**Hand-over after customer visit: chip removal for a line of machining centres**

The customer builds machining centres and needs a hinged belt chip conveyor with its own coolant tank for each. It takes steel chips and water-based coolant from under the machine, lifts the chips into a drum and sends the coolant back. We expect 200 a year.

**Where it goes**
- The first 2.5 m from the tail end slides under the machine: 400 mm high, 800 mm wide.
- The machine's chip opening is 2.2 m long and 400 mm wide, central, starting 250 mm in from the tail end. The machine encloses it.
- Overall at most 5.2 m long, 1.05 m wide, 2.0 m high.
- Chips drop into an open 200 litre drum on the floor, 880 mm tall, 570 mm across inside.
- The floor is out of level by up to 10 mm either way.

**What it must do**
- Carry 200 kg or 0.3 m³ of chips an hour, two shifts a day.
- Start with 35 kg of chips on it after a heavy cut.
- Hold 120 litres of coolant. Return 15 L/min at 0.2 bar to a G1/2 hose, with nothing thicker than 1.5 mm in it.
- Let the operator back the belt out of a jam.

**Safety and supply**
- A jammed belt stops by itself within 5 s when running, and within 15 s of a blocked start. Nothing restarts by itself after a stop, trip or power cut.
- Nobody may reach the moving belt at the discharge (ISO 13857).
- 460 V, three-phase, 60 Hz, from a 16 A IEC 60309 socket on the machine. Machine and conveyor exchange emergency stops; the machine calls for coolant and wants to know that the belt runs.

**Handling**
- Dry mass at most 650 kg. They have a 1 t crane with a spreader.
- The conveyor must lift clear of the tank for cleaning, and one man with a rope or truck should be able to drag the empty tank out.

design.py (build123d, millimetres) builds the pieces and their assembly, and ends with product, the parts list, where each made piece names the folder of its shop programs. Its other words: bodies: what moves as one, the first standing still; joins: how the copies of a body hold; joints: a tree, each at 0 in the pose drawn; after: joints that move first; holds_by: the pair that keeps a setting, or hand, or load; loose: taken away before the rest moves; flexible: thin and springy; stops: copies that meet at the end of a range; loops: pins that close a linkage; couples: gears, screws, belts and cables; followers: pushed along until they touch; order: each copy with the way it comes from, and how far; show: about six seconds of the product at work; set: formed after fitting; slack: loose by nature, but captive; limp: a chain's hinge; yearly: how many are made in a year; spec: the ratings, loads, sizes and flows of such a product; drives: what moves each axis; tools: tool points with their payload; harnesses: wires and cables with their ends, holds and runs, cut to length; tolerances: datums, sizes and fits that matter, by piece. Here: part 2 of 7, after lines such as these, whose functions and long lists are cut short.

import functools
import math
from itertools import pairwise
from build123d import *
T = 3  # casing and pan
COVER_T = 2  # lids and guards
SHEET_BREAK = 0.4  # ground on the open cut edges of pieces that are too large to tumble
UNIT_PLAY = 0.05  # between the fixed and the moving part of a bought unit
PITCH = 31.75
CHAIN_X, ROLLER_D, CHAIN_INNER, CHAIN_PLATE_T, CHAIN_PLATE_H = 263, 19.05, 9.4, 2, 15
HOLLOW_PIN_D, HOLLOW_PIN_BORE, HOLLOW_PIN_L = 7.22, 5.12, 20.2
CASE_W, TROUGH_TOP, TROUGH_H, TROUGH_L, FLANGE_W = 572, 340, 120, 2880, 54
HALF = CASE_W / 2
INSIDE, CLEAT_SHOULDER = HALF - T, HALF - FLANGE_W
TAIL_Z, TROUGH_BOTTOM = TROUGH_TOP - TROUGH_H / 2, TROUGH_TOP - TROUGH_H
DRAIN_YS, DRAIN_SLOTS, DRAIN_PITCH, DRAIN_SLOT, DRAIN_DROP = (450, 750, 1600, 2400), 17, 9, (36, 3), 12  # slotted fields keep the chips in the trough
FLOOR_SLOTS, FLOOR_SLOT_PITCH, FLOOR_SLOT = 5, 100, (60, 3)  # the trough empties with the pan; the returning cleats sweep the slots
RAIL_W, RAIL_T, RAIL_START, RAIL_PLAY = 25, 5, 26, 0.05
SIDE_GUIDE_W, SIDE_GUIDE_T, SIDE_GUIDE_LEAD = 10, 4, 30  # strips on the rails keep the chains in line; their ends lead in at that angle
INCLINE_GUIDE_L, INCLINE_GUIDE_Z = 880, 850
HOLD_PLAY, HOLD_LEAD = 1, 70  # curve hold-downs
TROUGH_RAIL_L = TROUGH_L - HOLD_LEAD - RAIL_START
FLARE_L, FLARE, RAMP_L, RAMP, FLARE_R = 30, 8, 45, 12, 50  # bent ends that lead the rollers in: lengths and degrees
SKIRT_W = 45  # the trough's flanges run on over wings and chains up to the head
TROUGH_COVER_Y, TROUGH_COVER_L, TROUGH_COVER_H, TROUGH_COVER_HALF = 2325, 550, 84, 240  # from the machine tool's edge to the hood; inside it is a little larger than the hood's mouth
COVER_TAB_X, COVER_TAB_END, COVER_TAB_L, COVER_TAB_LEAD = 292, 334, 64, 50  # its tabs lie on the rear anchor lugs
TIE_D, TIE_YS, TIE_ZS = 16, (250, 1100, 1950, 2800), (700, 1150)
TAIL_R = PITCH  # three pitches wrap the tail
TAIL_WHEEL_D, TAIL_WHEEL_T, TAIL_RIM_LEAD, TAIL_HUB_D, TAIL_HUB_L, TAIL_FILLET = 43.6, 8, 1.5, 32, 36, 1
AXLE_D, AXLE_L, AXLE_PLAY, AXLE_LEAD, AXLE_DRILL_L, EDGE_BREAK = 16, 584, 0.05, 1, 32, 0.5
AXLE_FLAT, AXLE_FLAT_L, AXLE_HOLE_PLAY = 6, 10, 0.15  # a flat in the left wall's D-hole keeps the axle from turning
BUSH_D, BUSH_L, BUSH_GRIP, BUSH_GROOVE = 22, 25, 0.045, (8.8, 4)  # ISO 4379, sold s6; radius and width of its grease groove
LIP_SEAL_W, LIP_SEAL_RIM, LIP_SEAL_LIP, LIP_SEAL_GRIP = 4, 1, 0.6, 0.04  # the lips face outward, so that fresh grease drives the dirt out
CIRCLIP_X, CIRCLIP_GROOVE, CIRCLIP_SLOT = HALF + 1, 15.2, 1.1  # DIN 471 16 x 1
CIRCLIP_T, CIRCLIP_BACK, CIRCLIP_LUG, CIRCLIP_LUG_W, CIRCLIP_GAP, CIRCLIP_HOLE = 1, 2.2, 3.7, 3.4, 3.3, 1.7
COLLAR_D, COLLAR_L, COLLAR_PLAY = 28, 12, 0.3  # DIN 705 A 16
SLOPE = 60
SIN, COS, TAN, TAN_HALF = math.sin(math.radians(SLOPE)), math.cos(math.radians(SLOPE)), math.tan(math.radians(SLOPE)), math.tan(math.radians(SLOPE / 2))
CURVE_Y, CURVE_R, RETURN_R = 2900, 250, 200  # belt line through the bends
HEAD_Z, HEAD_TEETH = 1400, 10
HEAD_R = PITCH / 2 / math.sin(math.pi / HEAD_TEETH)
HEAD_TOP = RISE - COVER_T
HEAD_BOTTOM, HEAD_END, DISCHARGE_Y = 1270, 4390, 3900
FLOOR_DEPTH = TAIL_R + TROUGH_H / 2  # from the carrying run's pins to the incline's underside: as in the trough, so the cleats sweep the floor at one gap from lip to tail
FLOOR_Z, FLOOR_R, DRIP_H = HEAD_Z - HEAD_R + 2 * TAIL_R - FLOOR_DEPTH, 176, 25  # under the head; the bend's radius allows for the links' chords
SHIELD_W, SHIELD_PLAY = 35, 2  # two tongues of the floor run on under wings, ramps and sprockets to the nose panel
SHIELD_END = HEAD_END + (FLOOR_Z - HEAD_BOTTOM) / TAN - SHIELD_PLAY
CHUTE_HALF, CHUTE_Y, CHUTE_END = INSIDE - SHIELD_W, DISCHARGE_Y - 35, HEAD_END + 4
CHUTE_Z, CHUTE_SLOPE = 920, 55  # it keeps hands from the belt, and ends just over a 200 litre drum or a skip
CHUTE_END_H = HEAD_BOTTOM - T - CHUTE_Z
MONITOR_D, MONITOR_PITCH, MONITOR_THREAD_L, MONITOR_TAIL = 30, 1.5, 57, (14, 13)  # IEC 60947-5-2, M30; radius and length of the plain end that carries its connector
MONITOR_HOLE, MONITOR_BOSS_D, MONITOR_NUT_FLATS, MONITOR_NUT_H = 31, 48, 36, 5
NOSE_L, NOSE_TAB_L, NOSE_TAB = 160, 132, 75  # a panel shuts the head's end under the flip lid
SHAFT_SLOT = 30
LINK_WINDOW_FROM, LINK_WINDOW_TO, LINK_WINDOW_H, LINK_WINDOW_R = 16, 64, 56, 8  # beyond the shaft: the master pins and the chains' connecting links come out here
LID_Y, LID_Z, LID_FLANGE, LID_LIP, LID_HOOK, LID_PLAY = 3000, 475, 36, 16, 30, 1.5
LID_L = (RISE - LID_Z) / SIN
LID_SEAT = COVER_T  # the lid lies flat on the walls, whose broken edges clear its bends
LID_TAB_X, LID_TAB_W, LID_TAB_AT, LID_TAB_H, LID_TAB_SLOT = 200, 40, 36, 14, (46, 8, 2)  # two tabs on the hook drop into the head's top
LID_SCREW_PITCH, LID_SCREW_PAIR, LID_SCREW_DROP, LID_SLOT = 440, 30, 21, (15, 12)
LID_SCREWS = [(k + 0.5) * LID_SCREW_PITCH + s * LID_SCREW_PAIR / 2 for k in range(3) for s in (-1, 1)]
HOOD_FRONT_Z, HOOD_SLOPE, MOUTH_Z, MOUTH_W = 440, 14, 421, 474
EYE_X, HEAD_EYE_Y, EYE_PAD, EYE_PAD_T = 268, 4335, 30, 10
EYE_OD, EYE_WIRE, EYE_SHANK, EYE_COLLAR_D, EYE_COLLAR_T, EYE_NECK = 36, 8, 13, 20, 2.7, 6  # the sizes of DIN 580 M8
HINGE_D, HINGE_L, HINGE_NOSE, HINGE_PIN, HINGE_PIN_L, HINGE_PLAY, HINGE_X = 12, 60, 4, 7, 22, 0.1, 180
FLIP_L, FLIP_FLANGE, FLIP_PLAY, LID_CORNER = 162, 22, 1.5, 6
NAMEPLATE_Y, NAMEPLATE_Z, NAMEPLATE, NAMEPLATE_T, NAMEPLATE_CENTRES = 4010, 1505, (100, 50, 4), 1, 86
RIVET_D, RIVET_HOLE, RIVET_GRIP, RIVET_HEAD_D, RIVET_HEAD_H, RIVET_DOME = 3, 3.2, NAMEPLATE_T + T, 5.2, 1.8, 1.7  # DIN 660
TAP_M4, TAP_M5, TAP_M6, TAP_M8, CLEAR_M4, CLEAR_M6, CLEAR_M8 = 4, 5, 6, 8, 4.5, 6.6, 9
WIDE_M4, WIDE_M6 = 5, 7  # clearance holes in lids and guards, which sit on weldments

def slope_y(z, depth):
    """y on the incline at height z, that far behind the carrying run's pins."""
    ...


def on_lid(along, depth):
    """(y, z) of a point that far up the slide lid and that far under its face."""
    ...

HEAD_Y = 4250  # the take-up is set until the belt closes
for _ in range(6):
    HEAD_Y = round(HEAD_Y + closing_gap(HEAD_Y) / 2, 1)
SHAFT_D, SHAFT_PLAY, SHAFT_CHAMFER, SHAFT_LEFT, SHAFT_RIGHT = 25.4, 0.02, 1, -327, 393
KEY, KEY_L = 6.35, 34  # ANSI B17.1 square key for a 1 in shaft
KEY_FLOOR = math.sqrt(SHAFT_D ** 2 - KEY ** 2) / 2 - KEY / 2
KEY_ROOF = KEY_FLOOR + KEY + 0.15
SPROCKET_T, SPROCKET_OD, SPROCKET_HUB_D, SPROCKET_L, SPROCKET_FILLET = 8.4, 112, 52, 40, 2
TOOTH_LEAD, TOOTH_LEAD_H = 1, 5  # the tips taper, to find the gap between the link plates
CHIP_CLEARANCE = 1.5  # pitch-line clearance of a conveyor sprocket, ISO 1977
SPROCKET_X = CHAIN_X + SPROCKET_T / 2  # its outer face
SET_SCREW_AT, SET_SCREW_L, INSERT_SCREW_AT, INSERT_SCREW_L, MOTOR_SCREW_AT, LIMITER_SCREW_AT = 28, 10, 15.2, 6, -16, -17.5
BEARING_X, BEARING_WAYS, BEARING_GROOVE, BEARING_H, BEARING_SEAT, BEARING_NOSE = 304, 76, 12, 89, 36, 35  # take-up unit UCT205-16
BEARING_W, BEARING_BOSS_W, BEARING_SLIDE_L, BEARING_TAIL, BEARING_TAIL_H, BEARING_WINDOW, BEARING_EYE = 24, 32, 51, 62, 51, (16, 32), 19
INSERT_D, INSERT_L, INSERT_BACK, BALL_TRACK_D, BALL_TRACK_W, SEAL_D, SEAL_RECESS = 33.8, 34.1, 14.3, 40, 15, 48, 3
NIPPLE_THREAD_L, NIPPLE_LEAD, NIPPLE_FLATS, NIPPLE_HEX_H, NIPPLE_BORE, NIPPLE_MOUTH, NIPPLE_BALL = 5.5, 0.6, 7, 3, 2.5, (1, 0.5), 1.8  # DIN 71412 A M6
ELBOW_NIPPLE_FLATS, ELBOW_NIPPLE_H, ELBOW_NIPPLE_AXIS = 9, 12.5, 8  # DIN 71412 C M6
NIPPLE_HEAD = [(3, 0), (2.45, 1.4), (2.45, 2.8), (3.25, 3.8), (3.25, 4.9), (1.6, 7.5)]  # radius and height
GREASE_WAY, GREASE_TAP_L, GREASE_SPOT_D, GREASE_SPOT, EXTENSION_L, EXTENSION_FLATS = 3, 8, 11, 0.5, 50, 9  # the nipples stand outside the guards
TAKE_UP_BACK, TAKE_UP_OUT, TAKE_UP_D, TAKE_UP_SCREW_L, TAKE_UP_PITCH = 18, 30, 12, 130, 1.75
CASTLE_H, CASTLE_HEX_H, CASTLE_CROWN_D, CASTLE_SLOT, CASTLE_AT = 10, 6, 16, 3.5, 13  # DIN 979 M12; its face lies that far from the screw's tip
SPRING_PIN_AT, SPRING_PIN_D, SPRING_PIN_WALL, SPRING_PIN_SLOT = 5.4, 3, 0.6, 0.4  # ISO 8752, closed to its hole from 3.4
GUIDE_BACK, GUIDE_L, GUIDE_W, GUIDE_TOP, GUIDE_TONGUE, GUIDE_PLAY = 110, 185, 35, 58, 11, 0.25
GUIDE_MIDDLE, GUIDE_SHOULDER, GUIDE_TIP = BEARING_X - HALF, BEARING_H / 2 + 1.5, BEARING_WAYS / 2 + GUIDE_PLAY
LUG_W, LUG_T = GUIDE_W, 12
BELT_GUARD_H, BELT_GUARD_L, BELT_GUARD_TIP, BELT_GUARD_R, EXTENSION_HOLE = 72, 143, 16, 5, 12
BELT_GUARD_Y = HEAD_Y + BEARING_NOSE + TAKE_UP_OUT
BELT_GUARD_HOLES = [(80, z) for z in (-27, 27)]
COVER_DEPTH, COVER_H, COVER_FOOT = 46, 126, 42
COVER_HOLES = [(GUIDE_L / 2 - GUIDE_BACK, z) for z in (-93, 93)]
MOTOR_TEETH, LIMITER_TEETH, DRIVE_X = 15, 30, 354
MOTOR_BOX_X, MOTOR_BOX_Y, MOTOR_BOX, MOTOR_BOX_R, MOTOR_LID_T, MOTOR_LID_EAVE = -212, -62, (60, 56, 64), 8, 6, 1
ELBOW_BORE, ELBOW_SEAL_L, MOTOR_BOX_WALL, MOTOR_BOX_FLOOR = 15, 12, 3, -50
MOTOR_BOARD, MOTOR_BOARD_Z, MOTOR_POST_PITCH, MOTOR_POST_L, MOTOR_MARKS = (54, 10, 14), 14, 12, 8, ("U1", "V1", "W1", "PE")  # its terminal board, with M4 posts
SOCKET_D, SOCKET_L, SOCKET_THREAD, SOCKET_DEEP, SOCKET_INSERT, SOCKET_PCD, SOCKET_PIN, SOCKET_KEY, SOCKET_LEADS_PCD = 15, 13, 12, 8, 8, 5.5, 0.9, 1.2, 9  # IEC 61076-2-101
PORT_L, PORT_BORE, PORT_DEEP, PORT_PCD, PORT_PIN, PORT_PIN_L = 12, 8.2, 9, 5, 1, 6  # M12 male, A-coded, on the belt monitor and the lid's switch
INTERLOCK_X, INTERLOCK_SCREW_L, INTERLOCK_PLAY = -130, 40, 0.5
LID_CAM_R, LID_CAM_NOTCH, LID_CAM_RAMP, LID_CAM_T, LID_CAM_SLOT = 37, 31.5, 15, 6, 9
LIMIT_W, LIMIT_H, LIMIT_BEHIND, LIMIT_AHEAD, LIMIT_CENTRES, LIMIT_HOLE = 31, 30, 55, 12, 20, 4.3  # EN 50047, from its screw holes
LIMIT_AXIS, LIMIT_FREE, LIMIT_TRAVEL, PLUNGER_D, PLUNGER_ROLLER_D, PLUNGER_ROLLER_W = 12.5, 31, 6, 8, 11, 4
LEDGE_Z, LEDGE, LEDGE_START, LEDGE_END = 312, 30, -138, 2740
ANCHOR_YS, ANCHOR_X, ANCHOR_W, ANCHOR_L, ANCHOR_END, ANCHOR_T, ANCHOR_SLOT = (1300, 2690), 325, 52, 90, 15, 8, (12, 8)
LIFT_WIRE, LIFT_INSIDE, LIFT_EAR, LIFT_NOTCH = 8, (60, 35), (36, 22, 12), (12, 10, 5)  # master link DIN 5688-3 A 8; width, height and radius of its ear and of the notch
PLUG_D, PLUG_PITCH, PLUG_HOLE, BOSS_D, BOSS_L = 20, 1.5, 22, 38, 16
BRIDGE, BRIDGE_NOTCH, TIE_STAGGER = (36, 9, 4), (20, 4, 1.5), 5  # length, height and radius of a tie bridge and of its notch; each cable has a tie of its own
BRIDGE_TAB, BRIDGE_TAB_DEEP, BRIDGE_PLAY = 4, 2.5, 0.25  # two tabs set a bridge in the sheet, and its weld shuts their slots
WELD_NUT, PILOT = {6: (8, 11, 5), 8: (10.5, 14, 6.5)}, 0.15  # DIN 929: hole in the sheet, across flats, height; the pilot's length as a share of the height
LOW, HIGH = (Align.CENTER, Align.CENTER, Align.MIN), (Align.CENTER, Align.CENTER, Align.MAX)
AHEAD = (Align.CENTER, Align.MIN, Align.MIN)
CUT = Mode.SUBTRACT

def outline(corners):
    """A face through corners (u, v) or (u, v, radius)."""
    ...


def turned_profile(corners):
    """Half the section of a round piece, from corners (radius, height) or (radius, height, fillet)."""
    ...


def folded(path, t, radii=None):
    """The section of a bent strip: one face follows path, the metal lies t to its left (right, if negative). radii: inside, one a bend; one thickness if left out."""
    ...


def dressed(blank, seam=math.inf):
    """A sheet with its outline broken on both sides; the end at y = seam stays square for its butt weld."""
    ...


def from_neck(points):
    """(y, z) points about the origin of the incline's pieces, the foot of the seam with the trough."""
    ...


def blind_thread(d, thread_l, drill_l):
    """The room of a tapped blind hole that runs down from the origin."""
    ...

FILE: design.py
def chain_links(inside, barrel_d, barrel_l, bore):
    """One pitch of the left and the right chain as one copy; bushes and the connecting links' clips are left out"""
    with BuildPart() as links:
        for x in (-CHAIN_X, CHAIN_X):
            with BuildSketch(Plane.YZ.offset(x + inside / 2), Plane.YZ.offset(x - inside / 2 - CHAIN_PLATE_T)):
                SlotCenterPoint((PITCH / 2, 0), (PITCH, 0), CHAIN_PLATE_H)
            extrude(amount=CHAIN_PLATE_T)
            with Locations((x, 0, 0), (x, PITCH, 0)):
                Cylinder(barrel_d / 2, barrel_l, rotation=(0, 90, 0))
                Cylinder(bore / 2, HOLLOW_PIN_L, rotation=(0, 90, 0), mode=CUT)
    return links.part


def make_roller_links():
    return chain_links(CHAIN_INNER, ROLLER_D, CHAIN_INNER, HOLLOW_PIN_D + 0.2)


def make_pin_links():
    return chain_links(CHAIN_INNER + 2 * CHAIN_PLATE_T + 0.3, HOLLOW_PIN_D, HOLLOW_PIN_L, HOLLOW_PIN_BORE)


# ======================================================================== trough and tail
def trough_side(axle_hole):
    """The right-hand form; origin on the tail axle, in the outer face."""
    with BuildPart() as side:
        with BuildSketch(Plane.XZ):
            add(folded([(0, -TROUGH_H / 2), (0, TROUGH_H / 2), (-FLANGE_W, TROUGH_H / 2)], T))
        extrude(amount=-TROUGH_L)
        with BuildSketch(Plane.YZ):  # round tail, with a relief beside the fold
            Circle(TROUGH_H / 2)
            Rectangle(TROUGH_H, TROUGH_H, align=(Align.MIN, Align.CENTER), mode=CUT)
            with Locations((0, TROUGH_H / 2)):
                Rectangle(2 * T, 5 * T, mode=CUT)
        extrude(amount=-T)
        with BuildSketch(Plane.YZ):
            add(axle_hole)
            with Locations([(y, -DRAIN_DROP) for y in DRAIN_YS]):
                with GridLocations(DRAIN_PITCH, 0, DRAIN_SLOTS, 1):
                    SlotOverall(*DRAIN_SLOT, rotation=90)
        extrude(amount=-T, mode=CUT)
    return side.part


def right_trough_side_blank():
    with BuildSketch() as hole:
        Circle(AXLE_D / 2 + AXLE_HOLE_PLAY)
    return trough_side(hole.sketch)


def left_trough_side_blank():
    with BuildSketch() as hole:
        Circle(AXLE_D / 2 + AXLE_HOLE_PLAY)
        split(bisect_by=Plane.YZ.offset(-AXLE_FLAT - AXLE_HOLE_PLAY))
    with BuildPart() as side:
        mirror(trough_side(hole.sketch), Plane.YZ)
    return side.part


def make_right_trough_side():
    return dressed(right_trough_side_blank(), seam=TROUGH_L)


def make_left_trough_side():
    return dressed(left_trough_side_blank(), seam=TROUGH_L)


def make_trough_floor():
    with BuildPart() as floor:
        with BuildSketch():
            Rectangle(2 * INSIDE, TROUGH_L, align=(Align.CENTER, Align.MIN))
            with Locations([(0, y) for y in DRAIN_YS]):
                with GridLocations(FLOOR_SLOT_PITCH, 0, FLOOR_SLOTS, 1):
                    SlotOverall(*FLOOR_SLOT, rotation=90, mode=CUT)
        extrude(amount=T)
    return floor.part


def tail_cover_blank():
    with BuildPart() as cover:
        with BuildSketch(Plane.YZ):
            Circle(TROUGH_H / 2)
            Circle(TROUGH_H / 2 - T, mode=CUT)
            Rectangle(TROUGH_H, TROUGH_H, align=(Align.MIN, Align.CENTER), mode=CUT)
        extrude(amount=INSIDE, both=True)
    return cover.part


def make_tail_cover():
    with BuildPart() as cover:
        add(tail_cover_blank())
        chamfer(cover.edges().filter_by(Axis.X).sort_by(Axis.Z)[-2:], SHEET_BREAK)  # the edges over the belt
    return cover.part


def make_trough_rail():
    with BuildPart() as rail:
        Box(RAIL_W, TROUGH_RAIL_L, RAIL_T, align=(Align.CENTER, Align.MIN, Align.MAX))
    return rail.part


def side_guide(length):
    """Its back lies against the wall, at x = 0."""
    lead = SIDE_GUIDE_W / math.tan(math.radians(SIDE_GUIDE_LEAD))
    with BuildPart() as guide:
        extrude(outline([(0, -length / 2), (0, length / 2), (-SIDE_GUIDE_W, length / 2 - lead), (-SIDE_GUIDE_W, lead - length / 2)]), SIDE_GUIDE_T)
    return guide.part


def make_trough_side_guide():
    return side_guide(TROUGH_RAIL_L)


def make_incline_side_guide():
    return side_guide(INCLINE_GUIDE_L)


def make_cross_tie():
    with BuildPart() as tie:
        Cylinder(TIE_D / 2, 2 * INSIDE, rotation=(0, 90, 0))
    return tie.part


def make_tail_axle():
    with BuildPart() as axle:
        Cylinder((AXLE_D - AXLE_PLAY) / 2, AXLE_L)
        chamfer(axle.edges().filter_by(GeomType.CIRCLE), AXLE_LEAD)
        with Locations(axle.faces().filter_by(GeomType.PLANE)):
            add(blind_thread(TAP_M6, GREASE_TAP_L, AXLE_DRILL_L), mode=CUT)
        with BuildSketch(Plane.YZ):  # the grease leaves on the bushes' unloaded side
            with GridLocations(0, 2 * CHAIN_X, 1, 2):
                Circle(GREASE_WAY / 2)
        extrude(amount=AXLE_D / 2, mode=CUT)
        with Locations((0, 0, CIRCLIP_X), (0, 0, -CIRCLIP_X - CIRCLIP_SLOT)):
            add(ring(CIRCLIP_GROOVE, AXLE_D, CIRCLIP_SLOT), mode=CUT)
        with Locations((-AXLE_FLAT, 0, -AXLE_L / 2)):
            Box(AXLE_D, AXLE_D, AXLE_FLAT_L, align=(Align.MAX, Align.CENTER, Align.MIN), mode=CUT)
    return axle.part


def make_axle_circlip():
    seat, reach = CIRCLIP_GROOVE / 2, CIRCLIP_GROOVE / 2 + CIRCLIP_LUG
    across = (CIRCLIP_GAP + CIRCLIP_LUG_W) / 2
    with BuildPart() as clip:
        with BuildSketch():
            with Locations((0, 0.2 * CIRCLIP_BACK)):  # the ring thins toward its lugs
                Circle(seat + 0.8 * CIRCLIP_BACK)
            Rectangle(CIRCLIP_GAP + 2 * CIRCLIP_LUG_W, reach, align=(Align.CENTER, Align.MAX))
            Circle(reach, mode=Mode.INTERSECT)
            Circle(seat, mode=CUT)
            Rectangle(CIRCLIP_GAP, AXLE_D, align=(Align.CENTER, Align.MAX), mode=CUT)
            with Locations([(s * across, -math.sqrt((reach - CIRCLIP_HOLE) ** 2 - across ** 2)) for s in (-1, 1)]):
                Circle(CIRCLIP_HOLE / 2, mode=CUT)
        extrude(amount=CIRCLIP_T)
    return clip.part


def make_tail_wheel():
    with BuildPart() as wheel:
        Cylinder(TAIL_WHEEL_D / 2, TAIL_WHEEL_T)
        chamfer(wheel.edges().filter_by(GeomType.CIRCLE), TAIL_RIM_LEAD)
        Cylinder(TAIL_HUB_D / 2, TAIL_HUB_L)
        Hole(BUSH_D / 2)  # H7, for the bush and both seals
        chamfer(wheel.edges().filter_by(GeomType.CIRCLE).group_by(SortBy.RADIUS)[0], EDGE_BREAK)
        fillet(wheel.edges().filter_by(GeomType.CIRCLE).group_by(SortBy.RADIUS)[2].sort_by(Axis.Z)[1:3], TAIL_FILLET)
    return wheel.part


def make_tail_bush():
    with BuildPart() as bush:
        Cylinder((BUSH_D + BUSH_GRIP) / 2, BUSH_L)
        Hole(AXLE_D / 2)
        Cylinder(*BUSH_GROOVE, mode=CUT)
    return bush.part


def make_tail_seal():
    """Its back lies on z = 0, and its lip is drawn as it sits on the axle."""
    axle, bore = (AXLE_D - AXLE_PLAY) / 2, (BUSH_D + LIP_SEAL_GRIP) / 2
    heel, rim = axle + LIP_SEAL_LIP, bore - LIP_SEAL_RIM
    with BuildPart() as seal:
        with BuildSketch(Plane.XZ):
            add(outline([(heel, 0), (bore, 0), (bore, LIP_SEAL_W), (rim, LIP_SEAL_W), (rim, LIP_SEAL_RIM), (heel + LIP_SEAL_LIP, LIP_SEAL_RIM),
                         (heel, LIP_SEAL_W - LIP_SEAL_LIP), (axle, LIP_SEAL_W - LIP_SEAL_LIP), (axle, LIP_SEAL_W - LIP_SEAL_RIM), (heel, LIP_SEAL_RIM)]))
        revolve(axis=Axis.Z)
    return seal.part


def make_axle_collar():
    with BuildPart() as collar:
        Cylinder(COLLAR_D / 2, COLLAR_L)
        Hole(AXLE_D / 2)
        with BuildSketch(Plane.YZ):
            Circle(TAP_M6 / 2)
        extrude(amount=COLLAR_D / 2, mode=CUT)
    return collar.part


def make_anchor_lug():
    """Origin on the trough's wall, abreast of the bolt."""
    front = ANCHOR_END - ANCHOR_L
    with BuildPart() as lug:
        with BuildSketch():
            add(outline([(0, front), (ANCHOR_W, front, ANCHOR_T), (ANCHOR_W, ANCHOR_END, ANCHOR_T), (0, ANCHOR_END)]))
            with Locations((ANCHOR_X - HALF, 0)):
                SlotOverall(*ANCHOR_SLOT, mode=CUT)
        extrude(amount=ANCHOR_T / 2, both=True)
    return lug.part


def trough_cover_blank():
    """Origin on the trough's top, in the cover's front edge. It stands on the trough's flanges, and the rear anchor bolts hold its tabs."""
    side, foot, high = TROUGH_COVER_HALF, HALF - COVER_T, TROUGH_COVER_H
    lug, bolt = LEDGE_Z + ANCHOR_T - TROUGH_TOP, ANCHOR_YS[1] - TROUGH_COVER_Y
    with BuildPart() as cover:
        with BuildSketch(Plane.XZ):
            add(folded([(-foot, 0), (-side, 0), (-side, high), (side, high), (side, 0), (foot, 0)], COVER_T))
        extrude(amount=-TROUGH_COVER_L)
        with BuildSketch(Plane.XZ.offset(COVER_TAB_LEAD - bolt)):
            for s in (-1, 1):
                add(folded([(s * COVER_TAB_END, lug), (s * COVER_TAB_X, lug), (s * COVER_TAB_X, 0), (s * (foot - 20), 0)], -s * COVER_T))
        extrude(amount=-COVER_TAB_L)
        with Locations((-ANCHOR_X, bolt), (ANCHOR_X, bolt)):
            Hole(WIDE_M6 / 2)
    return cover.part


def make_trough_cover():
    return dressed(trough_cover_blank())


def make_lifting_ear():
    with BuildPart() as ear:
        with BuildSketch(Plane.YZ):
            for (width, high, r), mode in ((LIFT_EAR, Mode.ADD), (LIFT_NOTCH, CUT)):
                add(outline([(-width / 2, 0), (width / 2, 0), (width / 2, high, r), (-width / 2, high, r)]), mode=mode)
        extrude(amount=ANCHOR_T / 2, both=True)
    return ear.part


def make_lifting_link():
    """Origin in the wire under the ear; the link lies toward -y."""
    length, width = (size + LIFT_WIRE for size in LIFT_INSIDE)
    with BuildSketch() as middle:
        with Locations((0, -length / 2)):
            SlotOverall(length, width, rotation=90)
    path = middle.wire()
    with BuildPart() as link:
        with BuildSketch(Plane(path @ 0, z_dir=path % 0)):
            Circle(LIFT_WIRE / 2)
        sweep(path=path)
    return link.part


# ======================================================================== incline and head
UNDER_ROLLER, OVER_ROLLER = ROLLER_D / 2 + RAIL_PLAY, ROLLER_D / 2 + HOLD_PLAY
HOOD_TAN, HOOD_COS = math.tan(math.radians(HOOD_SLOPE)), math.cos(math.radians(HOOD_SLOPE))
HOOD_UNDER_Z = HOOD_FRONT_Z + T * HOOD_TAN - T / HOOD_COS  # over the seam with the trough
KNEE_RUN = (HOOD_UNDER_Z - LID_Z + (LID_Y + LID_SEAT / SIN - TROUGH_L) * TAN) / (TAN - HOOD_TAN)
SHOULDER_Y = LID_Y + LID_SEAT / SIN + (HEAD_TOP - T - LID_Z) / TAN
HEAD_TOP_Y = SHOULDER_Y + 5
FLIP_Z = HEAD_TOP + HINGE_D / 2
FLIP_Y = HEAD_END - (T + HINGE_D / 2) / TAN - HINGE_D / 2 / SIN
EYE_FROM_HINGE = (HEAD_EYE_Y - FLIP_Y, HEAD_TOP + EYE_OD - EYE_WIRE / 2 - FLIP_Z)
FLIP_OPEN = math.degrees(math.atan2(*EYE_FROM_HINGE[::-1]) + math.acos((HINGE_D / 2 + COVER_T + EYE_WIRE / 2) / math.hypot(*EYE_FROM_HINGE))) - 90 + SLOPE  # it lies back on the eye bolts
INTERLOCK_Y = FLIP_Y - LID_CAM_NOTCH - INTERLOCK_PLAY - LIMIT_FREE
LID_NUTS = [on_lid(along, LID_SCREW_DROP) for along in LID_SCREWS]
SIDE_NUTS = [(BELT_GUARD_Y + y, HEAD_Z + z) for y, z in BELT_GUARD_HOLES]  # weld nuts in both walls
COVER_NUTS = [(HEAD_Y + y, HEAD_Z + z) for y, z in COVER_HOLES]  # and in the left one only
NAMEPLATE_RIVETS = [(NAMEPLATE_Y + s * NAMEPLATE_CENTRES / 2, NAMEPLATE_Z) for s in (-1, 1)]
RAIL_END = HEAD_Y - TAKE_UP_BACK - SPROCKET_OD / 2


def slotted(blank, place, tie_bridges):
    """A sheet with the slots for the tabs of its tie bridges."""
    with BuildPart() as sheet:
        add(blank)
        with BuildSketch(*(Plane(place.inverse() * bridge) for bridge in tie_bridges.values())):
            with GridLocations(BRIDGE_NOTCH[0] + BRIDGE_TAB, 0, 2, 1):
                SlotCenterToCenter(BRIDGE_TAB, T + BRIDGE_PLAY)
        extrude(amount=-T, mode=CUT)
    return sheet.part

def incline_side(nuts, *small_holes):
    """small_holes: each a diameter and its places."""
    slot_top, slot_bottom, slot_y = HEAD_Z + SHAFT_SLOT / 2, HEAD_Z - SHAFT_SLOT / 2, HEAD_Y - TAKE_UP_BACK - SHAFT_D / 2
    edge = [(HEAD_Y + LINK_WINDOW_TO, SHAFT_SLOT, T), (HEAD_Y + LINK_WINDOW_TO, LINK_WINDOW_H, LINK_WINDOW_R), (HEAD_Y + LINK_WINDOW_FROM, LINK_WINDOW_H, LINK_WINDOW_R),
            (HEAD_Y + LINK_WINDOW_FROM, SHAFT_SLOT, T), (slot_y, SHAFT_SLOT, SHAFT_SLOT / 2)]
    with BuildPart() as side:
        with BuildSketch(Plane.YZ):
            add(outline(from_neck([
                (TROUGH_L, TROUGH_BOTTOM), (slope_y(TROUGH_BOTTOM, FLOOR_DEPTH), TROUGH_BOTTOM, 20), (slope_y(HEAD_BOTTOM, FLOOR_DEPTH), HEAD_BOTTOM, 100),
                (HEAD_END, HEAD_BOTTOM, 5), (HEAD_END + (slot_bottom - HEAD_BOTTOM) / TAN, slot_bottom, 2),
                *((y, HEAD_Z - high / 2, r) for y, high, r in edge), *((y, HEAD_Z + high / 2, r) for y, high, r in reversed(edge)),
                (HEAD_END + (HEAD_TOP - T - slot_top) / TAN, slot_top, 2), (HEAD_END, HEAD_TOP - T), (SHOULDER_Y, HEAD_TOP - T),
                (TROUGH_L + KNEE_RUN, HOOD_UNDER_Z + KNEE_RUN * HOOD_TAN), (TROUGH_L, HOOD_UNDER_Z, T + 1)])))
            for d, places in ((WELD_NUT[TAP_M6][0], nuts), (WELD_NUT[TAP_M8][0], LID_NUTS), *small_holes):
                with Locations(from_neck(places)):
                    Circle(d / 2, mode=CUT)
        extrude(amount=T / 2, both=True)
    return side.part


def left_incline_side_blank():
    return slotted(incline_side(SIDE_NUTS + COVER_NUTS, (RIVET_HOLE, NAMEPLATE_RIVETS)), LEFT_WALL, WALL_BRIDGES)


def right_incline_side_blank():
    return incline_side(SIDE_NUTS)


def make_left_incline_side():
    return dressed(left_incline_side_blank())


def make_right_incline_side():
    return dressed(right_incline_side_blank())


def make_incline_floor():
    root = DISCHARGE_Y - 3 * T
    with BuildPart() as floor:
        with BuildSketch(Plane.YZ):
            add(folded(from_neck([(TROUGH_L, TROUGH_BOTTOM), (slope_y(TROUGH_BOTTOM, FLOOR_DEPTH), TROUGH_BOTTOM), (slope_y(FLOOR_Z, FLOOR_DEPTH), FLOOR_Z), (root, FLOOR_Z)]),
                       T, [CURVE_R + FLOOR_DEPTH - T, FLOOR_R]))
        extrude(amount=INSIDE, both=True)
        with BuildSketch(Plane.YZ):  # the lip strips what hangs on the cleats into the chute
            add(folded(from_neck([(root, FLOOR_Z), (DISCHARGE_Y, FLOOR_Z), (DISCHARGE_Y, FLOOR_Z - DRIP_H)]), T))
        extrude(amount=CHUTE_HALF - T, both=True)
        with BuildSketch(Plane.YZ.offset(-INSIDE), Plane.YZ.offset(CHUTE_HALF)):  # chain shields
            add(outline(from_neck([(root, FLOOR_Z), (SHIELD_END, FLOOR_Z), (SHIELD_END, FLOOR_Z + T), (root, FLOOR_Z + T)])))
        extrude(amount=SHIELD_W)
        with Locations(NECK.inverse() * MONITOR):
            Cylinder(MONITOR_HOLE / 2, T, align=HIGH, mode=CUT)
    return floor.part


def chute_blank():
    """A slide with two sides, which reach up to the chain shields. Origin midway between the sides' front corners."""
    drop, slope, end, shield = FLOOR_Z - CHUTE_Z, math.radians(CHUTE_SLOPE), CHUTE_END + COVER_T - CHUTE_Y, SHIELD_END - CHUTE_Y
    notch, fold = drop - CHUTE_END_H, 2 * COVER_T
    with BuildPart() as chute:
        with BuildSketch(Plane.XZ.rotated((-CHUTE_SLOPE, 0, 0))):
            add(folded([(CHUTE_HALF, 0), (CHUTE_HALF, -fold), (-CHUTE_HALF, -fold), (-CHUTE_HALF, 0)], COVER_T))
        extrude(amount=-drop / math.sin(slope))
        with BuildSketch(Plane.YZ.offset(CHUTE_HALF), Plane.YZ.offset(-CHUTE_HALF - COVER_T)):  # notched for the nose panel, which drips into the chute
            add(outline([(0, 0), (drop / math.tan(slope), -drop), (end, -drop), (end, -notch), (shield - notch / TAN, -notch, COVER_T), (shield, 0, COVER_T)]))
        extrude(amount=COVER_T)
    return chute.part


def make_chute():
    return dressed(chute_blank())


def chute_end_blank():
    with BuildPart() as wall:
        Box(2 * CHUTE_HALF, COVER_T, CHUTE_END_H, align=(Align.CENTER, Align.MIN, Align.MIN))
    return wall.part


def make_chute_end():
    return dressed(chute_end_blank())


def tapped_boss(outside, d):
    with BuildPart() as boss:
        Cylinder(outside / 2, BOSS_L, align=LOW)
        chamfer(boss.edges().sort_by(Axis.Z)[-1], EDGE_BREAK)
        Hole(d / 2)
    return boss.part


def make_monitor_boss():
    return tapped_boss(MONITOR_BOSS_D, MONITOR_D)  # M30 x 1.5


def sensor_port():
    """M12 male, four pins, A-coded (IEC 61076-2-101); it stands on z = 0."""
    with BuildPart() as port:
        Cylinder(SOCKET_THREAD / 2, PORT_L, align=LOW)
        with Locations((0, 0, PORT_L - PORT_DEEP)):
            Cylinder(PORT_BORE / 2, PORT_DEEP, align=LOW, mode=CUT)
            with PolarLocations(PORT_PCD / 2, 4, 45):
                Cylinder(PORT_PIN / 2, PORT_PIN_L, align=LOW)
            with Locations((PORT_BORE / 2, 0)):
                Cylinder(SOCKET_KEY / 2, PORT_DEEP, align=LOW)
    return port.part


def make_belt_monitor():
    """Origin in its sensing face; the plug comes from +z."""
    with BuildPart() as monitor:
        Cylinder(MONITOR_D / 2, MONITOR_THREAD_L, align=LOW)
        with Locations((0, 0, MONITOR_THREAD_L)):
            Cylinder(*MONITOR_TAIL, align=LOW)
        with Locations((0, 0, MONITOR_THREAD_L + MONITOR_TAIL[1])):
            add(sensor_port())
    return monitor.part


def beside_carrying_run(start, depth, t):
    """Path, thickness and inside radii of a strip whose face keeps that far under the carrying run's pins; its metal lies t above that face."""
    low, high = TAIL_Z + TAIL_R - depth, HEAD_Z + HEAD_R - depth
    return (from_neck([(start, low), (slope_y(low, depth), low), (slope_y(high, depth), high), (RAIL_END, high)]), t,
            [CURVE_R + depth - max(t, 0), CURVE_R - depth + min(t, 0)])


def under_return_run():
    low, high, depth = TAIL_Z - TAIL_R - UNDER_ROLLER, HEAD_Z - HEAD_R - UNDER_ROLLER, 2 * TAIL_R + UNDER_ROLLER
    return (from_neck([(TROUGH_L - HOLD_LEAD, low), (slope_y(low, depth), low), (slope_y(high, depth), high), (RAIL_END - RAMP_L, high),
                       (RAIL_END, high - RAMP_L * math.tan(math.radians(RAMP)))]), -RAIL_T, [CURVE_R + depth, RETURN_R - UNDER_ROLLER - RAIL_T, FLARE_R])


def over_lower_bend(depth):
    low = TAIL_Z + TAIL_R - depth
    corner, leg, flare = Vector(slope_y(low, depth), low), Vector((CURVE_R + depth) * TAN_HALF + HOLD_LEAD, 0), Vector(FLARE_L, 0)
    start, end = corner - leg, corner + leg.rotate(Axis.Z, SLOPE)
    path = [start - flare.rotate(Axis.Z, -FLARE), start, corner, end, end + flare.rotate(Axis.Z, SLOPE + FLARE)]
    return from_neck([(p.X, p.Y) for p in path]), RAIL_T, [FLARE_R, CURVE_R + depth - RAIL_T, FLARE_R]


CARRYING_RAIL, RETURN_RAIL = beside_carrying_run(TROUGH_L - HOLD_LEAD, UNDER_ROLLER, -RAIL_T), under_return_run()
CARRYING_HOLD_DOWN, RETURN_HOLD_DOWN = over_lower_bend(-OVER_ROLLER), over_lower_bend(2 * TAIL_R - OVER_ROLLER)
CHAIN_SKIRT = beside_carrying_run(TROUGH_L, TAIL_R + T - TROUGH_H / 2, T)


def rolled_bar(line, width):
    with BuildPart() as bar:
        with BuildSketch(Plane.YZ):
            add(folded(*line))
        extrude(amount=width / 2, both=True)
    return bar.part


def make_carrying_rail():
    return rolled_bar(CARRYING_RAIL, RAIL_W)


def make_return_rail():
    return rolled_bar(RETURN_RAIL, RAIL_W)


def make_carrying_hold_down():
    return rolled_bar(CARRYING_HOLD_DOWN, RAIL_W)


def make_return_hold_down():
    return rolled_bar(RETURN_HOLD_DOWN, RAIL_W)


def make_chain_skirt():
    return rolled_bar(CHAIN_SKIRT, SKIRT_W)


def hood_blank():
    """Origin on the trough's top, in the mouth's front face."""
    high, run = HOOD_FRONT_Z - TROUGH_TOP, T + KNEE_RUN - 1
    with BuildPart() as hood:
        with BuildSketch(Plane.YZ):
            add(folded([(0, 0), (0, high), (run, high + run * HOOD_TAN)], -T))
        extrude(amount=HALF, both=True)
        Box(MOUTH_W, T, MOUTH_Z - TROUGH_TOP, align=AHEAD, mode=CUT)
    return hood.part


def make_hood():
    return dressed(hood_blank())


def head_top_blank():
    with BuildPart() as top:
        Box(CASE_W, HEAD_END - T - HEAD_TOP_Y, T, align=AHEAD)
        with Locations((-EYE_X, HEAD_EYE_Y - HEAD_TOP_Y), (EYE_X, HEAD_EYE_Y - HEAD_TOP_Y)):
            Hole(CLEAR_M8 / 2)
        with Locations((INTERLOCK_X, INTERLOCK_Y - HEAD_TOP_Y)):
            with GridLocations(LIMIT_CENTRES, 0, 2, 1):
                Hole(CLEAR_M4 / 2)
        with BuildSketch():  # the lid's cam swings through this slot
            with Locations((INTERLOCK_X, FLIP_Y - HEAD_TOP_Y)):
                SlotCenterToCenter(2 * LID_CAM_R, LID_CAM_SLOT, rotation=90)
            with Locations((0, LID_Y + LID_L * COS + LID_TAB_AT - HEAD_TOP_Y)):  # the slide lid hangs in these
                with GridLocations(2 * LID_TAB_X, 0, 2, 1):
                    RectangleRounded(*LID_TAB_SLOT)
        extrude(amount=T, mode=CUT)
    return slotted(top.part, TOP_SHEET, TOP_BRIDGES)


def make_head_top():
    return dressed(head_top_blank())


def make_nameplate():
    with BuildPart() as plate:
        with BuildSketch():
            RectangleRounded(*NAMEPLATE)
        extrude(amount=NAMEPLATE_T)
        with GridLocations(NAMEPLATE_CENTRES, 0, 2, 1):
            Hole(RIVET_HOLE / 2)
    return plate.part


def make_eye_pad():
    with BuildPart() as pad:
        Box(EYE_PAD, EYE_PAD, EYE_PAD_T, align=HIGH)
        Hole(TAP_M8 / 2)
    return pad.part


def make_eye_bolt():
    with BuildPart() as bolt:
        with BuildSketch(Plane.XZ):
            add(turned_profile([(TAP_M8 / 2, -EYE_SHANK), (TAP_M8 / 2, 0), (EYE_COLLAR_D / 2, 0), (EYE_COLLAR_D / 2, EYE_COLLAR_T), (EYE_WIRE / 4, EYE_NECK)]))
        revolve(axis=Axis.Z)
        with Locations((0, 0, EYE_OD / 2)):
            Torus((EYE_OD - EYE_WIRE) / 2, EYE_WIRE / 2, rotation=(90, 0, 0))
    return bolt.part


def slide_lid_blank():
    """Origin at the foot of its face; y runs up the incline. Its top hooks over the head."""
    edge, relief = HALF + LID_PLAY + COVER_T, 3 * COVER_T
    hook, knee, tip = ((LID_L + run * COS - drop * SIN, -run * SIN - drop * COS) for run, drop in ((LID_HOOK, 0), (LID_TAB_AT, 0), (LID_TAB_AT, LID_TAB_H)))
    with BuildPart() as lid:
        with BuildSketch(Plane.YZ):
            add(folded([(-LID_LIP * COS, LID_LIP * SIN), (0, 0), (LID_L, 0), hook], -COVER_T))
        extrude(amount=HALF - COVER_T / 2, both=True)
        with BuildSketch(Plane.XZ.offset(-relief)):
            add(folded([(-edge, -LID_FLANGE), (-edge, 0), (edge, 0), (edge, -LID_FLANGE)], -COVER_T))
        extrude(amount=2 * relief - LID_L)
        fillet(lid.edges().filter_by(Axis.X).group_by(Axis.Z)[0], LID_CORNER)
        with BuildSketch(Plane.YZ.offset(-LID_TAB_X), Plane.YZ.offset(LID_TAB_X)):
            add(folded([hook, knee, tip], -COVER_T))
        extrude(amount=LID_TAB_W / 2, both=True)
        with BuildSketch(Plane.YZ):
            with Locations([(s, -LID_SCREW_DROP) for s in LID_SCREWS]):
                SlotOverall(*LID_SLOT)
        extrude(amount=edge, both=True, mode=CUT)
    return lid.part


def make_slide_lid():
    return dressed(slide_lid_blank())


def flip_lid_blank():
    """Origin at the top of its underside; y runs down the lid."""
    edge = HALF + FLIP_PLAY
    with BuildPart() as lid:
        with BuildSketch(Plane.XZ):
            add(folded([(-edge, COVER_T - FLIP_FLANGE), (-edge, 0), (edge, 0), (edge, COVER_T - FLIP_FLANGE)], COVER_T))
        extrude(amount=-FLIP_L)
        fillet(lid.edges().filter_by(Axis.X).group_by(Axis.Z)[0], LID_CORNER)
    return lid.part


def make_flip_lid():
    return dressed(flip_lid_blank())


def nose_panel_blank():
    """Origin at the foot of its inner face, which lies on the walls' edges; y runs up it. The belt guards' lower bolts hold its tabs."""
    edge = HALF + T
    bolt = (Vector(BELT_GUARD_Y - HEAD_END, HEAD_Z - HEAD_BOTTOM) + BELT_GUARD_HOLES[0]).rotate(Axis.Z, -SLOPE)
    with BuildPart() as panel:
        with BuildSketch(Plane.XZ):
            add(folded([(-edge, NOSE_TAB), (-edge, 0), (edge, 0), (edge, NOSE_TAB)], -COVER_T))
        extrude(amount=-NOSE_TAB_L)
        fillet(panel.edges().filter_by(Axis.X).group_by(Axis.Z)[-1], LID_CORNER)
        Box(2 * (edge - 2 * COVER_T), NOSE_L, COVER_T, align=(Align.CENTER, Align.MIN, Align.MAX))
        fillet(panel.edges().filter_by(Axis.Z).group_by(Axis.Y)[-1], LID_CORNER)
        with BuildSketch(Plane.YZ):
            with Locations(bolt):
                Circle(WIDE_M6 / 2)
        extrude(amount=edge + COVER_T, both=True, mode=CUT)
    return panel.part


def make_nose_panel():
    return dressed(nose_panel_blank())


def make_lid_cam():
    """Origin on the hinge's axis, with the lid shut. Its foot stands on the lid's face, and the switch's roller lies in its notch."""
    face = HINGE_D / 2 + COVER_T
    heel, knee = Vector(SIN, COS) * face, Vector(-LID_CAM_NOTCH, LIMIT_AXIS - HINGE_D / 2 + 1)
    toe, crest = heel + Vector(COS, -SIN) * 2 * LID_CAM_R, knee + Vector(0, LID_CAM_R).rotate(Axis.Z, LID_CAM_RAMP)
    with BuildPart() as cam:
        with BuildSketch(Plane.YZ) as disc:
            Circle(LID_CAM_R)
            add(outline([(toe.X, toe.Y), (heel.X, heel.Y), (knee.X, heel.Y), (knee.X, knee.Y), (crest.X, crest.Y), (crest.X, toe.Y)]), mode=CUT)
            fillet(disc.vertices().sort_by(Axis.X)[0], LID_CAM_T)
        extrude(amount=LID_CAM_T / 2, both=True)
    return cam.part


def make_limit_switch_body():
    """Its back lies on z = 0 and its screw holes on y = 0; the plunger points to +y."""
    with BuildPart() as body:
        with Locations((0, -LIMIT_BEHIND, 0)):
            Box(LIMIT_W, LIMIT_BEHIND + LIMIT_AHEAD, LIMIT_H, align=AHEAD)
        fillet(body.edges().filter_by(Axis.Z), 2)
        with GridLocations(LIMIT_CENTRES, 0, 2, 1):
            Hole(LIMIT_HOLE / 2)
        with Locations(Location((0, -LIMIT_BEHIND, LIMIT_H / 2), (90, 0, 0))):
            add(sensor_port())
        with Locations(Location((0, LIMIT_AHEAD, LIMIT_AXIS), (-90, 0, 0))):
            Hole(PLUNGER_D / 2 + UNIT_PLAY, PLUNGER_D + LIMIT_TRAVEL)
    return body.part


def make_limit_switch_plunger():
    roller = LIMIT_FREE - PLUNGER_ROLLER_D / 2
    with BuildPart() as plunger:
        with Locations((0, roller, LIMIT_AXIS)):
            Cylinder(PLUNGER_D / 2, roller - LIMIT_AHEAD + PLUNGER_D, rotation=(90, 0, 0), align=LOW)
            Cylinder(PLUNGER_ROLLER_D / 2, PLUNGER_ROLLER_W, rotation=(0, 90, 0))
    return plunger.part


def make_hinge_pin_half():
    with BuildPart() as half:
        Cylinder(HINGE_D / 2, HINGE_L / 2, align=HIGH)
        fillet(half.edges().sort_by(Axis.Z)[0], HINGE_NOSE)
        Cylinder(HINGE_PIN / 2, HINGE_PIN_L, align=LOW)
    return half.part


def make_hinge_socket_half():
    with BuildPart() as half:
        with Locations((0, 0, HINGE_PLAY)):
            Cylinder(HINGE_D / 2, HINGE_L / 2, align=LOW)
        fillet(half.edges().sort_by(Axis.Z)[-1], HINGE_NOSE)
        Cylinder(HINGE_PIN / 2 + HINGE_PLAY, HINGE_PIN_L + 1, align=LOW, mode=CUT)
    return half.part


# ======================================================================== head shaft and take-up
KEY_XS = (-SPROCKET_X + SPROCKET_L / 2, SPROCKET_X - SPROCKET_L / 2, DRIVE_X)


def make_head_shaft():
    with BuildPart() as shaft:
        with BuildSketch(Plane.YZ.offset(SHAFT_LEFT)):
            Circle((SHAFT_D - SHAFT_PLAY) / 2)
        extrude(amount=SHAFT_RIGHT - SHAFT_LEFT)
        chamfer(shaft.edges().filter_by(GeomType.CIRCLE), SHAFT_CHAMFER)
        with BuildSketch(Plane.XY.offset(KEY_FLOOR)):  # keyed shaft 1 in
            with Locations([(x, 0) for x in KEY_XS]):
                SlotOverall(KEY_L, KEY)
        extrude(amount=KEY, mode=CUT)
    return shaft.part


def make_key():
    with BuildPart() as key:
        with BuildSketch():
            SlotOverall(KEY_L, KEY)
        extrude(amount=KEY)
    return key.part


def teeth(count, pitch, roller, tips, clearance=0.04):
    """A sprocket's outline to ISO 606, with a gap on +x; clearance widens each gap along the pitch line."""
    centre, seat, flank = pitch / 2 / math.sin(math.pi / count), 0.505 * roller + 0.069 * roller ** (1 / 3), 0.12 * roller * (count + 2)
    spread = math.radians(65 - 45 / count)
    way = Vector(-math.cos(spread), math.sin(spread))
    end, pivot = (Vector(centre, clearance / 2) + way * r for r in (seat, seat + flank))
    reach = tips / 2 + 0.3
    angle = math.atan2(pivot.Y, pivot.X) - math.acos((pivot.length ** 2 + reach ** 2 - flank ** 2) / (2 * pivot.length * reach))
    tip = Vector(math.cos(angle), math.sin(angle)) * reach
    with BuildSketch() as gap:
        with BuildLine():
            Line((centre - seat, 0), (centre - seat, clearance / 2))
            RadiusArc((centre - seat, clearance / 2), end, seat)
            RadiusArc(end, tip, -flank)
            Polyline(tip, (reach + 1, tip.Y), (reach + 1, 0))
            mirror(about=Plane.XZ)
        make_face()
    with BuildSketch() as wheel:
        Circle(tips / 2)
        with PolarLocations(0, count):
            add(gap.sketch, mode=CUT)
    return wheel.sketch


def keyed_bore(d, key, key_top):
    with BuildSketch() as bore:
        Circle(d / 2)
        Rectangle(key_top, key, align=(Align.MIN, Align.CENTER))
    return bore.sketch


def make_belt_sprocket():
    """The teeth stand on z = 0, the hub points up; keyway and a tooth gap lie on +x."""
    with BuildPart() as sprocket:
        extrude(teeth(HEAD_TEETH, PITCH, ROLLER_D, SPROCKET_OD, CHIP_CLEARANCE), SPROCKET_T, dir=(0, 0, 1))
        Cylinder(SPROCKET_HUB_D / 2, SPROCKET_L, align=LOW)
        fillet(sprocket.faces().filter_by(Plane.XY).sort_by(Axis.Z)[1].inner_wires()[0].edges(), SPROCKET_FILLET)
        with BuildSketch(Plane.XZ):
            for z, lead in ((0, TOOTH_LEAD), (SPROCKET_T, -TOOTH_LEAD)):
                add(outline([(SPROCKET_OD / 2 - TOOTH_LEAD_H, z), (SPROCKET_OD / 2 + TOOTH_LEAD_H, z), (SPROCKET_OD / 2 + TOOTH_LEAD_H, z + 2 * lead)]))
        revolve(axis=Axis.Z, mode=CUT)
        extrude(keyed_bore(SHAFT_D, KEY, KEY_ROOF), SPROCKET_L, mode=CUT)  # keyed hub 1 in
        with BuildSketch(Plane.YZ):
            with Locations((0, SET_SCREW_AT)):
                Circle(TAP_M6 / 2)
        extrude(amount=SPROCKET_HUB_D / 2, mode=CUT)
    return sprocket.part


def make_take_up_housing():
    """The shaft lies along x, the screw comes from -y."""
    behind = (Align.CENTER, Align.MAX, Align.CENTER)
    with BuildPart() as housing:
        Cylinder(BEARING_NOSE, BEARING_W, rotation=(0, 90, 0))
        Box(BEARING_W, BEARING_SLIDE_L, BEARING_H)
        Box(BEARING_W, BEARING_TAIL, BEARING_TAIL_H, align=behind)
        with Locations((0, -BEARING_TAIL, 0)):  # boss round the screw
            Cylinder(BEARING_BOSS_W / 2, BEARING_TAIL - BEARING_SEAT - BEARING_WINDOW[0], rotation=(-90, 0, 0), align=LOW)
        with Locations((0, 0, BEARING_H / 2), (0, 0, -BEARING_H / 2)):
            Box(BEARING_GROOVE, BEARING_SLIDE_L, BEARING_H - BEARING_WAYS, mode=CUT)
        with Locations((0, -BEARING_SEAT, 0)):  # window for the screw's nut
            Box(BEARING_W, *BEARING_WINDOW, align=behind, mode=CUT)
            Cylinder(BEARING_EYE / 2, BEARING_TAIL, rotation=(90, 0, 0), align=LOW, mode=CUT)
        Cylinder(INSERT_D / 2 + 0.1, BEARING_W, rotation=(0, 90, 0), mode=CUT)
        Cylinder(BALL_TRACK_D / 2, BALL_TRACK_W, rotation=(0, 90, 0), mode=CUT)
        with GridLocations(BEARING_W, 0, 2, 1):
            Cylinder(SEAL_D / 2, 2 * SEAL_RECESS, rotation=(0, 90, 0), mode=CUT)
        with Locations(Location((0, BEARING_NOSE, 0), (-90, 0, 0))):  # the grease's way to the balls
            CounterBoreHole(TAP_M6 / 2, GREASE_SPOT_D / 2, GREASE_SPOT, GREASE_SPOT + GREASE_TAP_L)
            Hole(GREASE_WAY / 2, BEARING_NOSE)
    return housing.part


def make_grease_extension():
    with BuildPart() as extension:
        with BuildSketch():
            RegularPolygon(EXTENSION_FLATS / 2, 6, major_radius=False)
        extrude(amount=EXTENSION_L)
        Cylinder(TAP_M6 / 2, NIPPLE_THREAD_L, align=HIGH)
        Hole(GREASE_WAY / 2)
        with Locations((0, 0, EXTENSION_L)):
            Hole(TAP_M6 / 2, GREASE_TAP_L)
    return extension.part


def grease_nipple(flats, high, head_at, bore_top):
    """head_at: the place of the head's foot."""
    with BuildPart() as head:
        with BuildSketch(Plane.XZ):
            add(turned_profile(NIPPLE_HEAD))
        revolve(axis=Axis.Z)
        with Locations((0, 0, NIPPLE_HEAD[-1][1])):
            Hole(*NIPPLE_MOUTH)
            Sphere(NIPPLE_BALL / 2, align=HIGH)  # the ball that closes it
    with BuildPart() as nipple:
        Cylinder(TAP_M6 / 2, NIPPLE_THREAD_L, align=HIGH)
        chamfer(nipple.edges().group_by(Axis.Z)[0], NIPPLE_LEAD)
        with BuildSketch():
            RegularPolygon(flats / 2, 6, major_radius=False, rotation=30)
        extrude(amount=high)
        with Locations(head_at):
            add(head.part)
        with Locations((0, 0, bore_top)):
            Cylinder(NIPPLE_BORE / 2, bore_top + NIPPLE_THREAD_L, align=HIGH, mode=CUT)
    return nipple.part

def make_grease_nipple():
    return grease_nipple(NIPPLE_FLATS, NIPPLE_HEX_H, Pos(0, 0, NIPPLE_HEX_H), NIPPLE_HEX_H)


def make_tail_grease_nipple():
    return grease_nipple(ELBOW_NIPPLE_FLATS, ELBOW_NIPPLE_H, Location((ELBOW_NIPPLE_FLATS / 2, 0, ELBOW_NIPPLE_AXIS), (0, 90, 0)), ELBOW_NIPPLE_AXIS)


def make_take_up_insert():
    with BuildPart() as insert:
        with Locations((0, 0, -INSERT_BACK)):
            Cylinder(INSERT_D / 2, INSERT_L, align=LOW)
        Cylinder(BALL_TRACK_D / 2 - UNIT_PLAY, BALL_TRACK_W - 2 * UNIT_PLAY)
        Hole(SHAFT_D / 2)
        with BuildSketch(Plane.YZ):
            with Locations((0, INSERT_SCREW_AT)):
                Circle(TAP_M6 / 2)
        extrude(amount=INSERT_D, mode=CUT)
    return insert.part


def make_take_up_screw():
    with BuildPart() as screw:
        add(make_hex_bolt(TAKE_UP_D, TAKE_UP_SCREW_L))
        with Locations((0, 0, SPRING_PIN_AT - TAKE_UP_SCREW_L)):
            Cylinder(SPRING_PIN_D / 2, CASTLE_CROWN_D, rotation=(0, 90, 0), mode=CUT)
    return screw.part


def make_castle_nut():
    with BuildPart() as nut:
        add(make_nut(TAKE_UP_D, CASTLE_HEX_H))
        with BuildSketch(Plane.XY.offset(CASTLE_HEX_H)):
            Circle(CASTLE_CROWN_D / 2)
            Circle(TAKE_UP_D / 2, mode=CUT)
            with PolarLocations(TAKE_UP_D / 2, 6, 30):
                Rectangle(TAKE_UP_D / 2, CASTLE_SLOT, mode=CUT)
        extrude(amount=CASTLE_H - CASTLE_HEX_H)
    return nut.part


def make_spring_pin():
    with BuildPart() as pin:
        with BuildSketch():
            Circle(SPRING_PIN_D / 2)
            Circle(SPRING_PIN_D / 2 - SPRING_PIN_WALL, mode=CUT)
            Rectangle(SPRING_PIN_D, SPRING_PIN_SLOT, align=(Align.MIN, Align.CENTER), mode=CUT)
        extrude(amount=CASTLE_CROWN_D / 2, both=True)
    return pin.part


def make_take_up_guide():
    """Origin on the casing's face, level with the shaft; the tongue runs in the housing's groove."""
    near, far = GUIDE_MIDDLE - GUIDE_TONGUE / 2, GUIDE_MIDDLE + GUIDE_TONGUE / 2
    with BuildPart() as guide:
        with BuildSketch(Plane.XZ):
            add(outline([(0, GUIDE_SHOULDER), (near, GUIDE_SHOULDER), (near, GUIDE_TIP), (far, GUIDE_TIP), (far, GUIDE_SHOULDER),
                         (GUIDE_W, GUIDE_SHOULDER), (GUIDE_W, GUIDE_TOP), (0, GUIDE_TOP)]))
        extrude(amount=GUIDE_L / 2, both=True)
    return guide.part


def make_take_up_lug():
    with BuildPart() as lug:
        Box(LUG_W, 2 * GUIDE_TOP, LUG_T, align=(Align.MIN, Align.CENTER, Align.MIN))
        with Locations((GUIDE_MIDDLE, 0)):
            Hole(TAKE_UP_D / 2)  # M12
    return lug.part


def make_belt_guard():
    """Origin on the casing's face. It closes the shaft's slot; its flange shuts the take-up frame's end and stops the bearing."""
    edge, tip = BELT_GUARD_H / 2, BELT_GUARD_TIP / 2
    half = [(0, edge), (BELT_GUARD_L - (edge - tip) / TAN, edge, BELT_GUARD_R), (BELT_GUARD_L, tip, BELT_GUARD_R)]
    with BuildPart() as guard:
        with BuildSketch():
            add(folded([(GUIDE_W, 0), (0, 0), (0, BELT_GUARD_L)], -T))
        extrude(amount=edge, both=True)
        with BuildSketch(Plane.YZ):  # the nose follows the flip lid
            add(outline(half + [(y, -z, *r) for y, z, *r in reversed(half)]))
            with Locations(BELT_GUARD_HOLES):
                Circle(CLEAR_M6 / 2, mode=CUT)
        extrude(amount=GUIDE_W, mode=Mode.INTERSECT)
        with Locations(Location((GUIDE_MIDDLE, 0, 0), (90, 0, 0))):
            Hole(EXTENSION_HOLE / 2)
    return guard.part


def make_bearing_cover():
    edge = COVER_H / 2
    with BuildPart() as cover:
        with BuildSketch(Plane.XZ.offset(GUIDE_BACK)):
            add(folded([(0, -edge - COVER_FOOT), (0, COVER_T - edge), (COVER_T - COVER_DEPTH, COVER_T - edge),
                        (COVER_T - COVER_DEPTH, edge - COVER_T), (0, edge - COVER_T), (0, edge + COVER_FOOT)], COVER_T))
        extrude(amount=-GUIDE_L)
        with BuildSketch(Plane.YZ):
            with Locations(COVER_HOLES):
                Circle(WIDE_M6 / 2)
        extrude(amount=-COVER_T, mode=CUT)
    return cover.part


# ======================================================================== drive
MOTOR_BOX_RIM = Plane((MOTOR_BOX_X, MOTOR_BOX_Y - MOTOR_BOX[1] / 2 + MOTOR_LID_T, 0), (1, 0, 0), (0, -1, 0))
MOTOR_BOARD_FACE = Location((MOTOR_BOX_X, MOTOR_BOX_FLOOR - MOTOR_BOARD[2], MOTOR_BOARD_Z), (90, 0, 0))
MOTOR_POSTS = [MOTOR_BOARD_FACE * place for place in GridLocations(MOTOR_POST_PITCH, 0, len(MOTOR_MARKS), 1)]
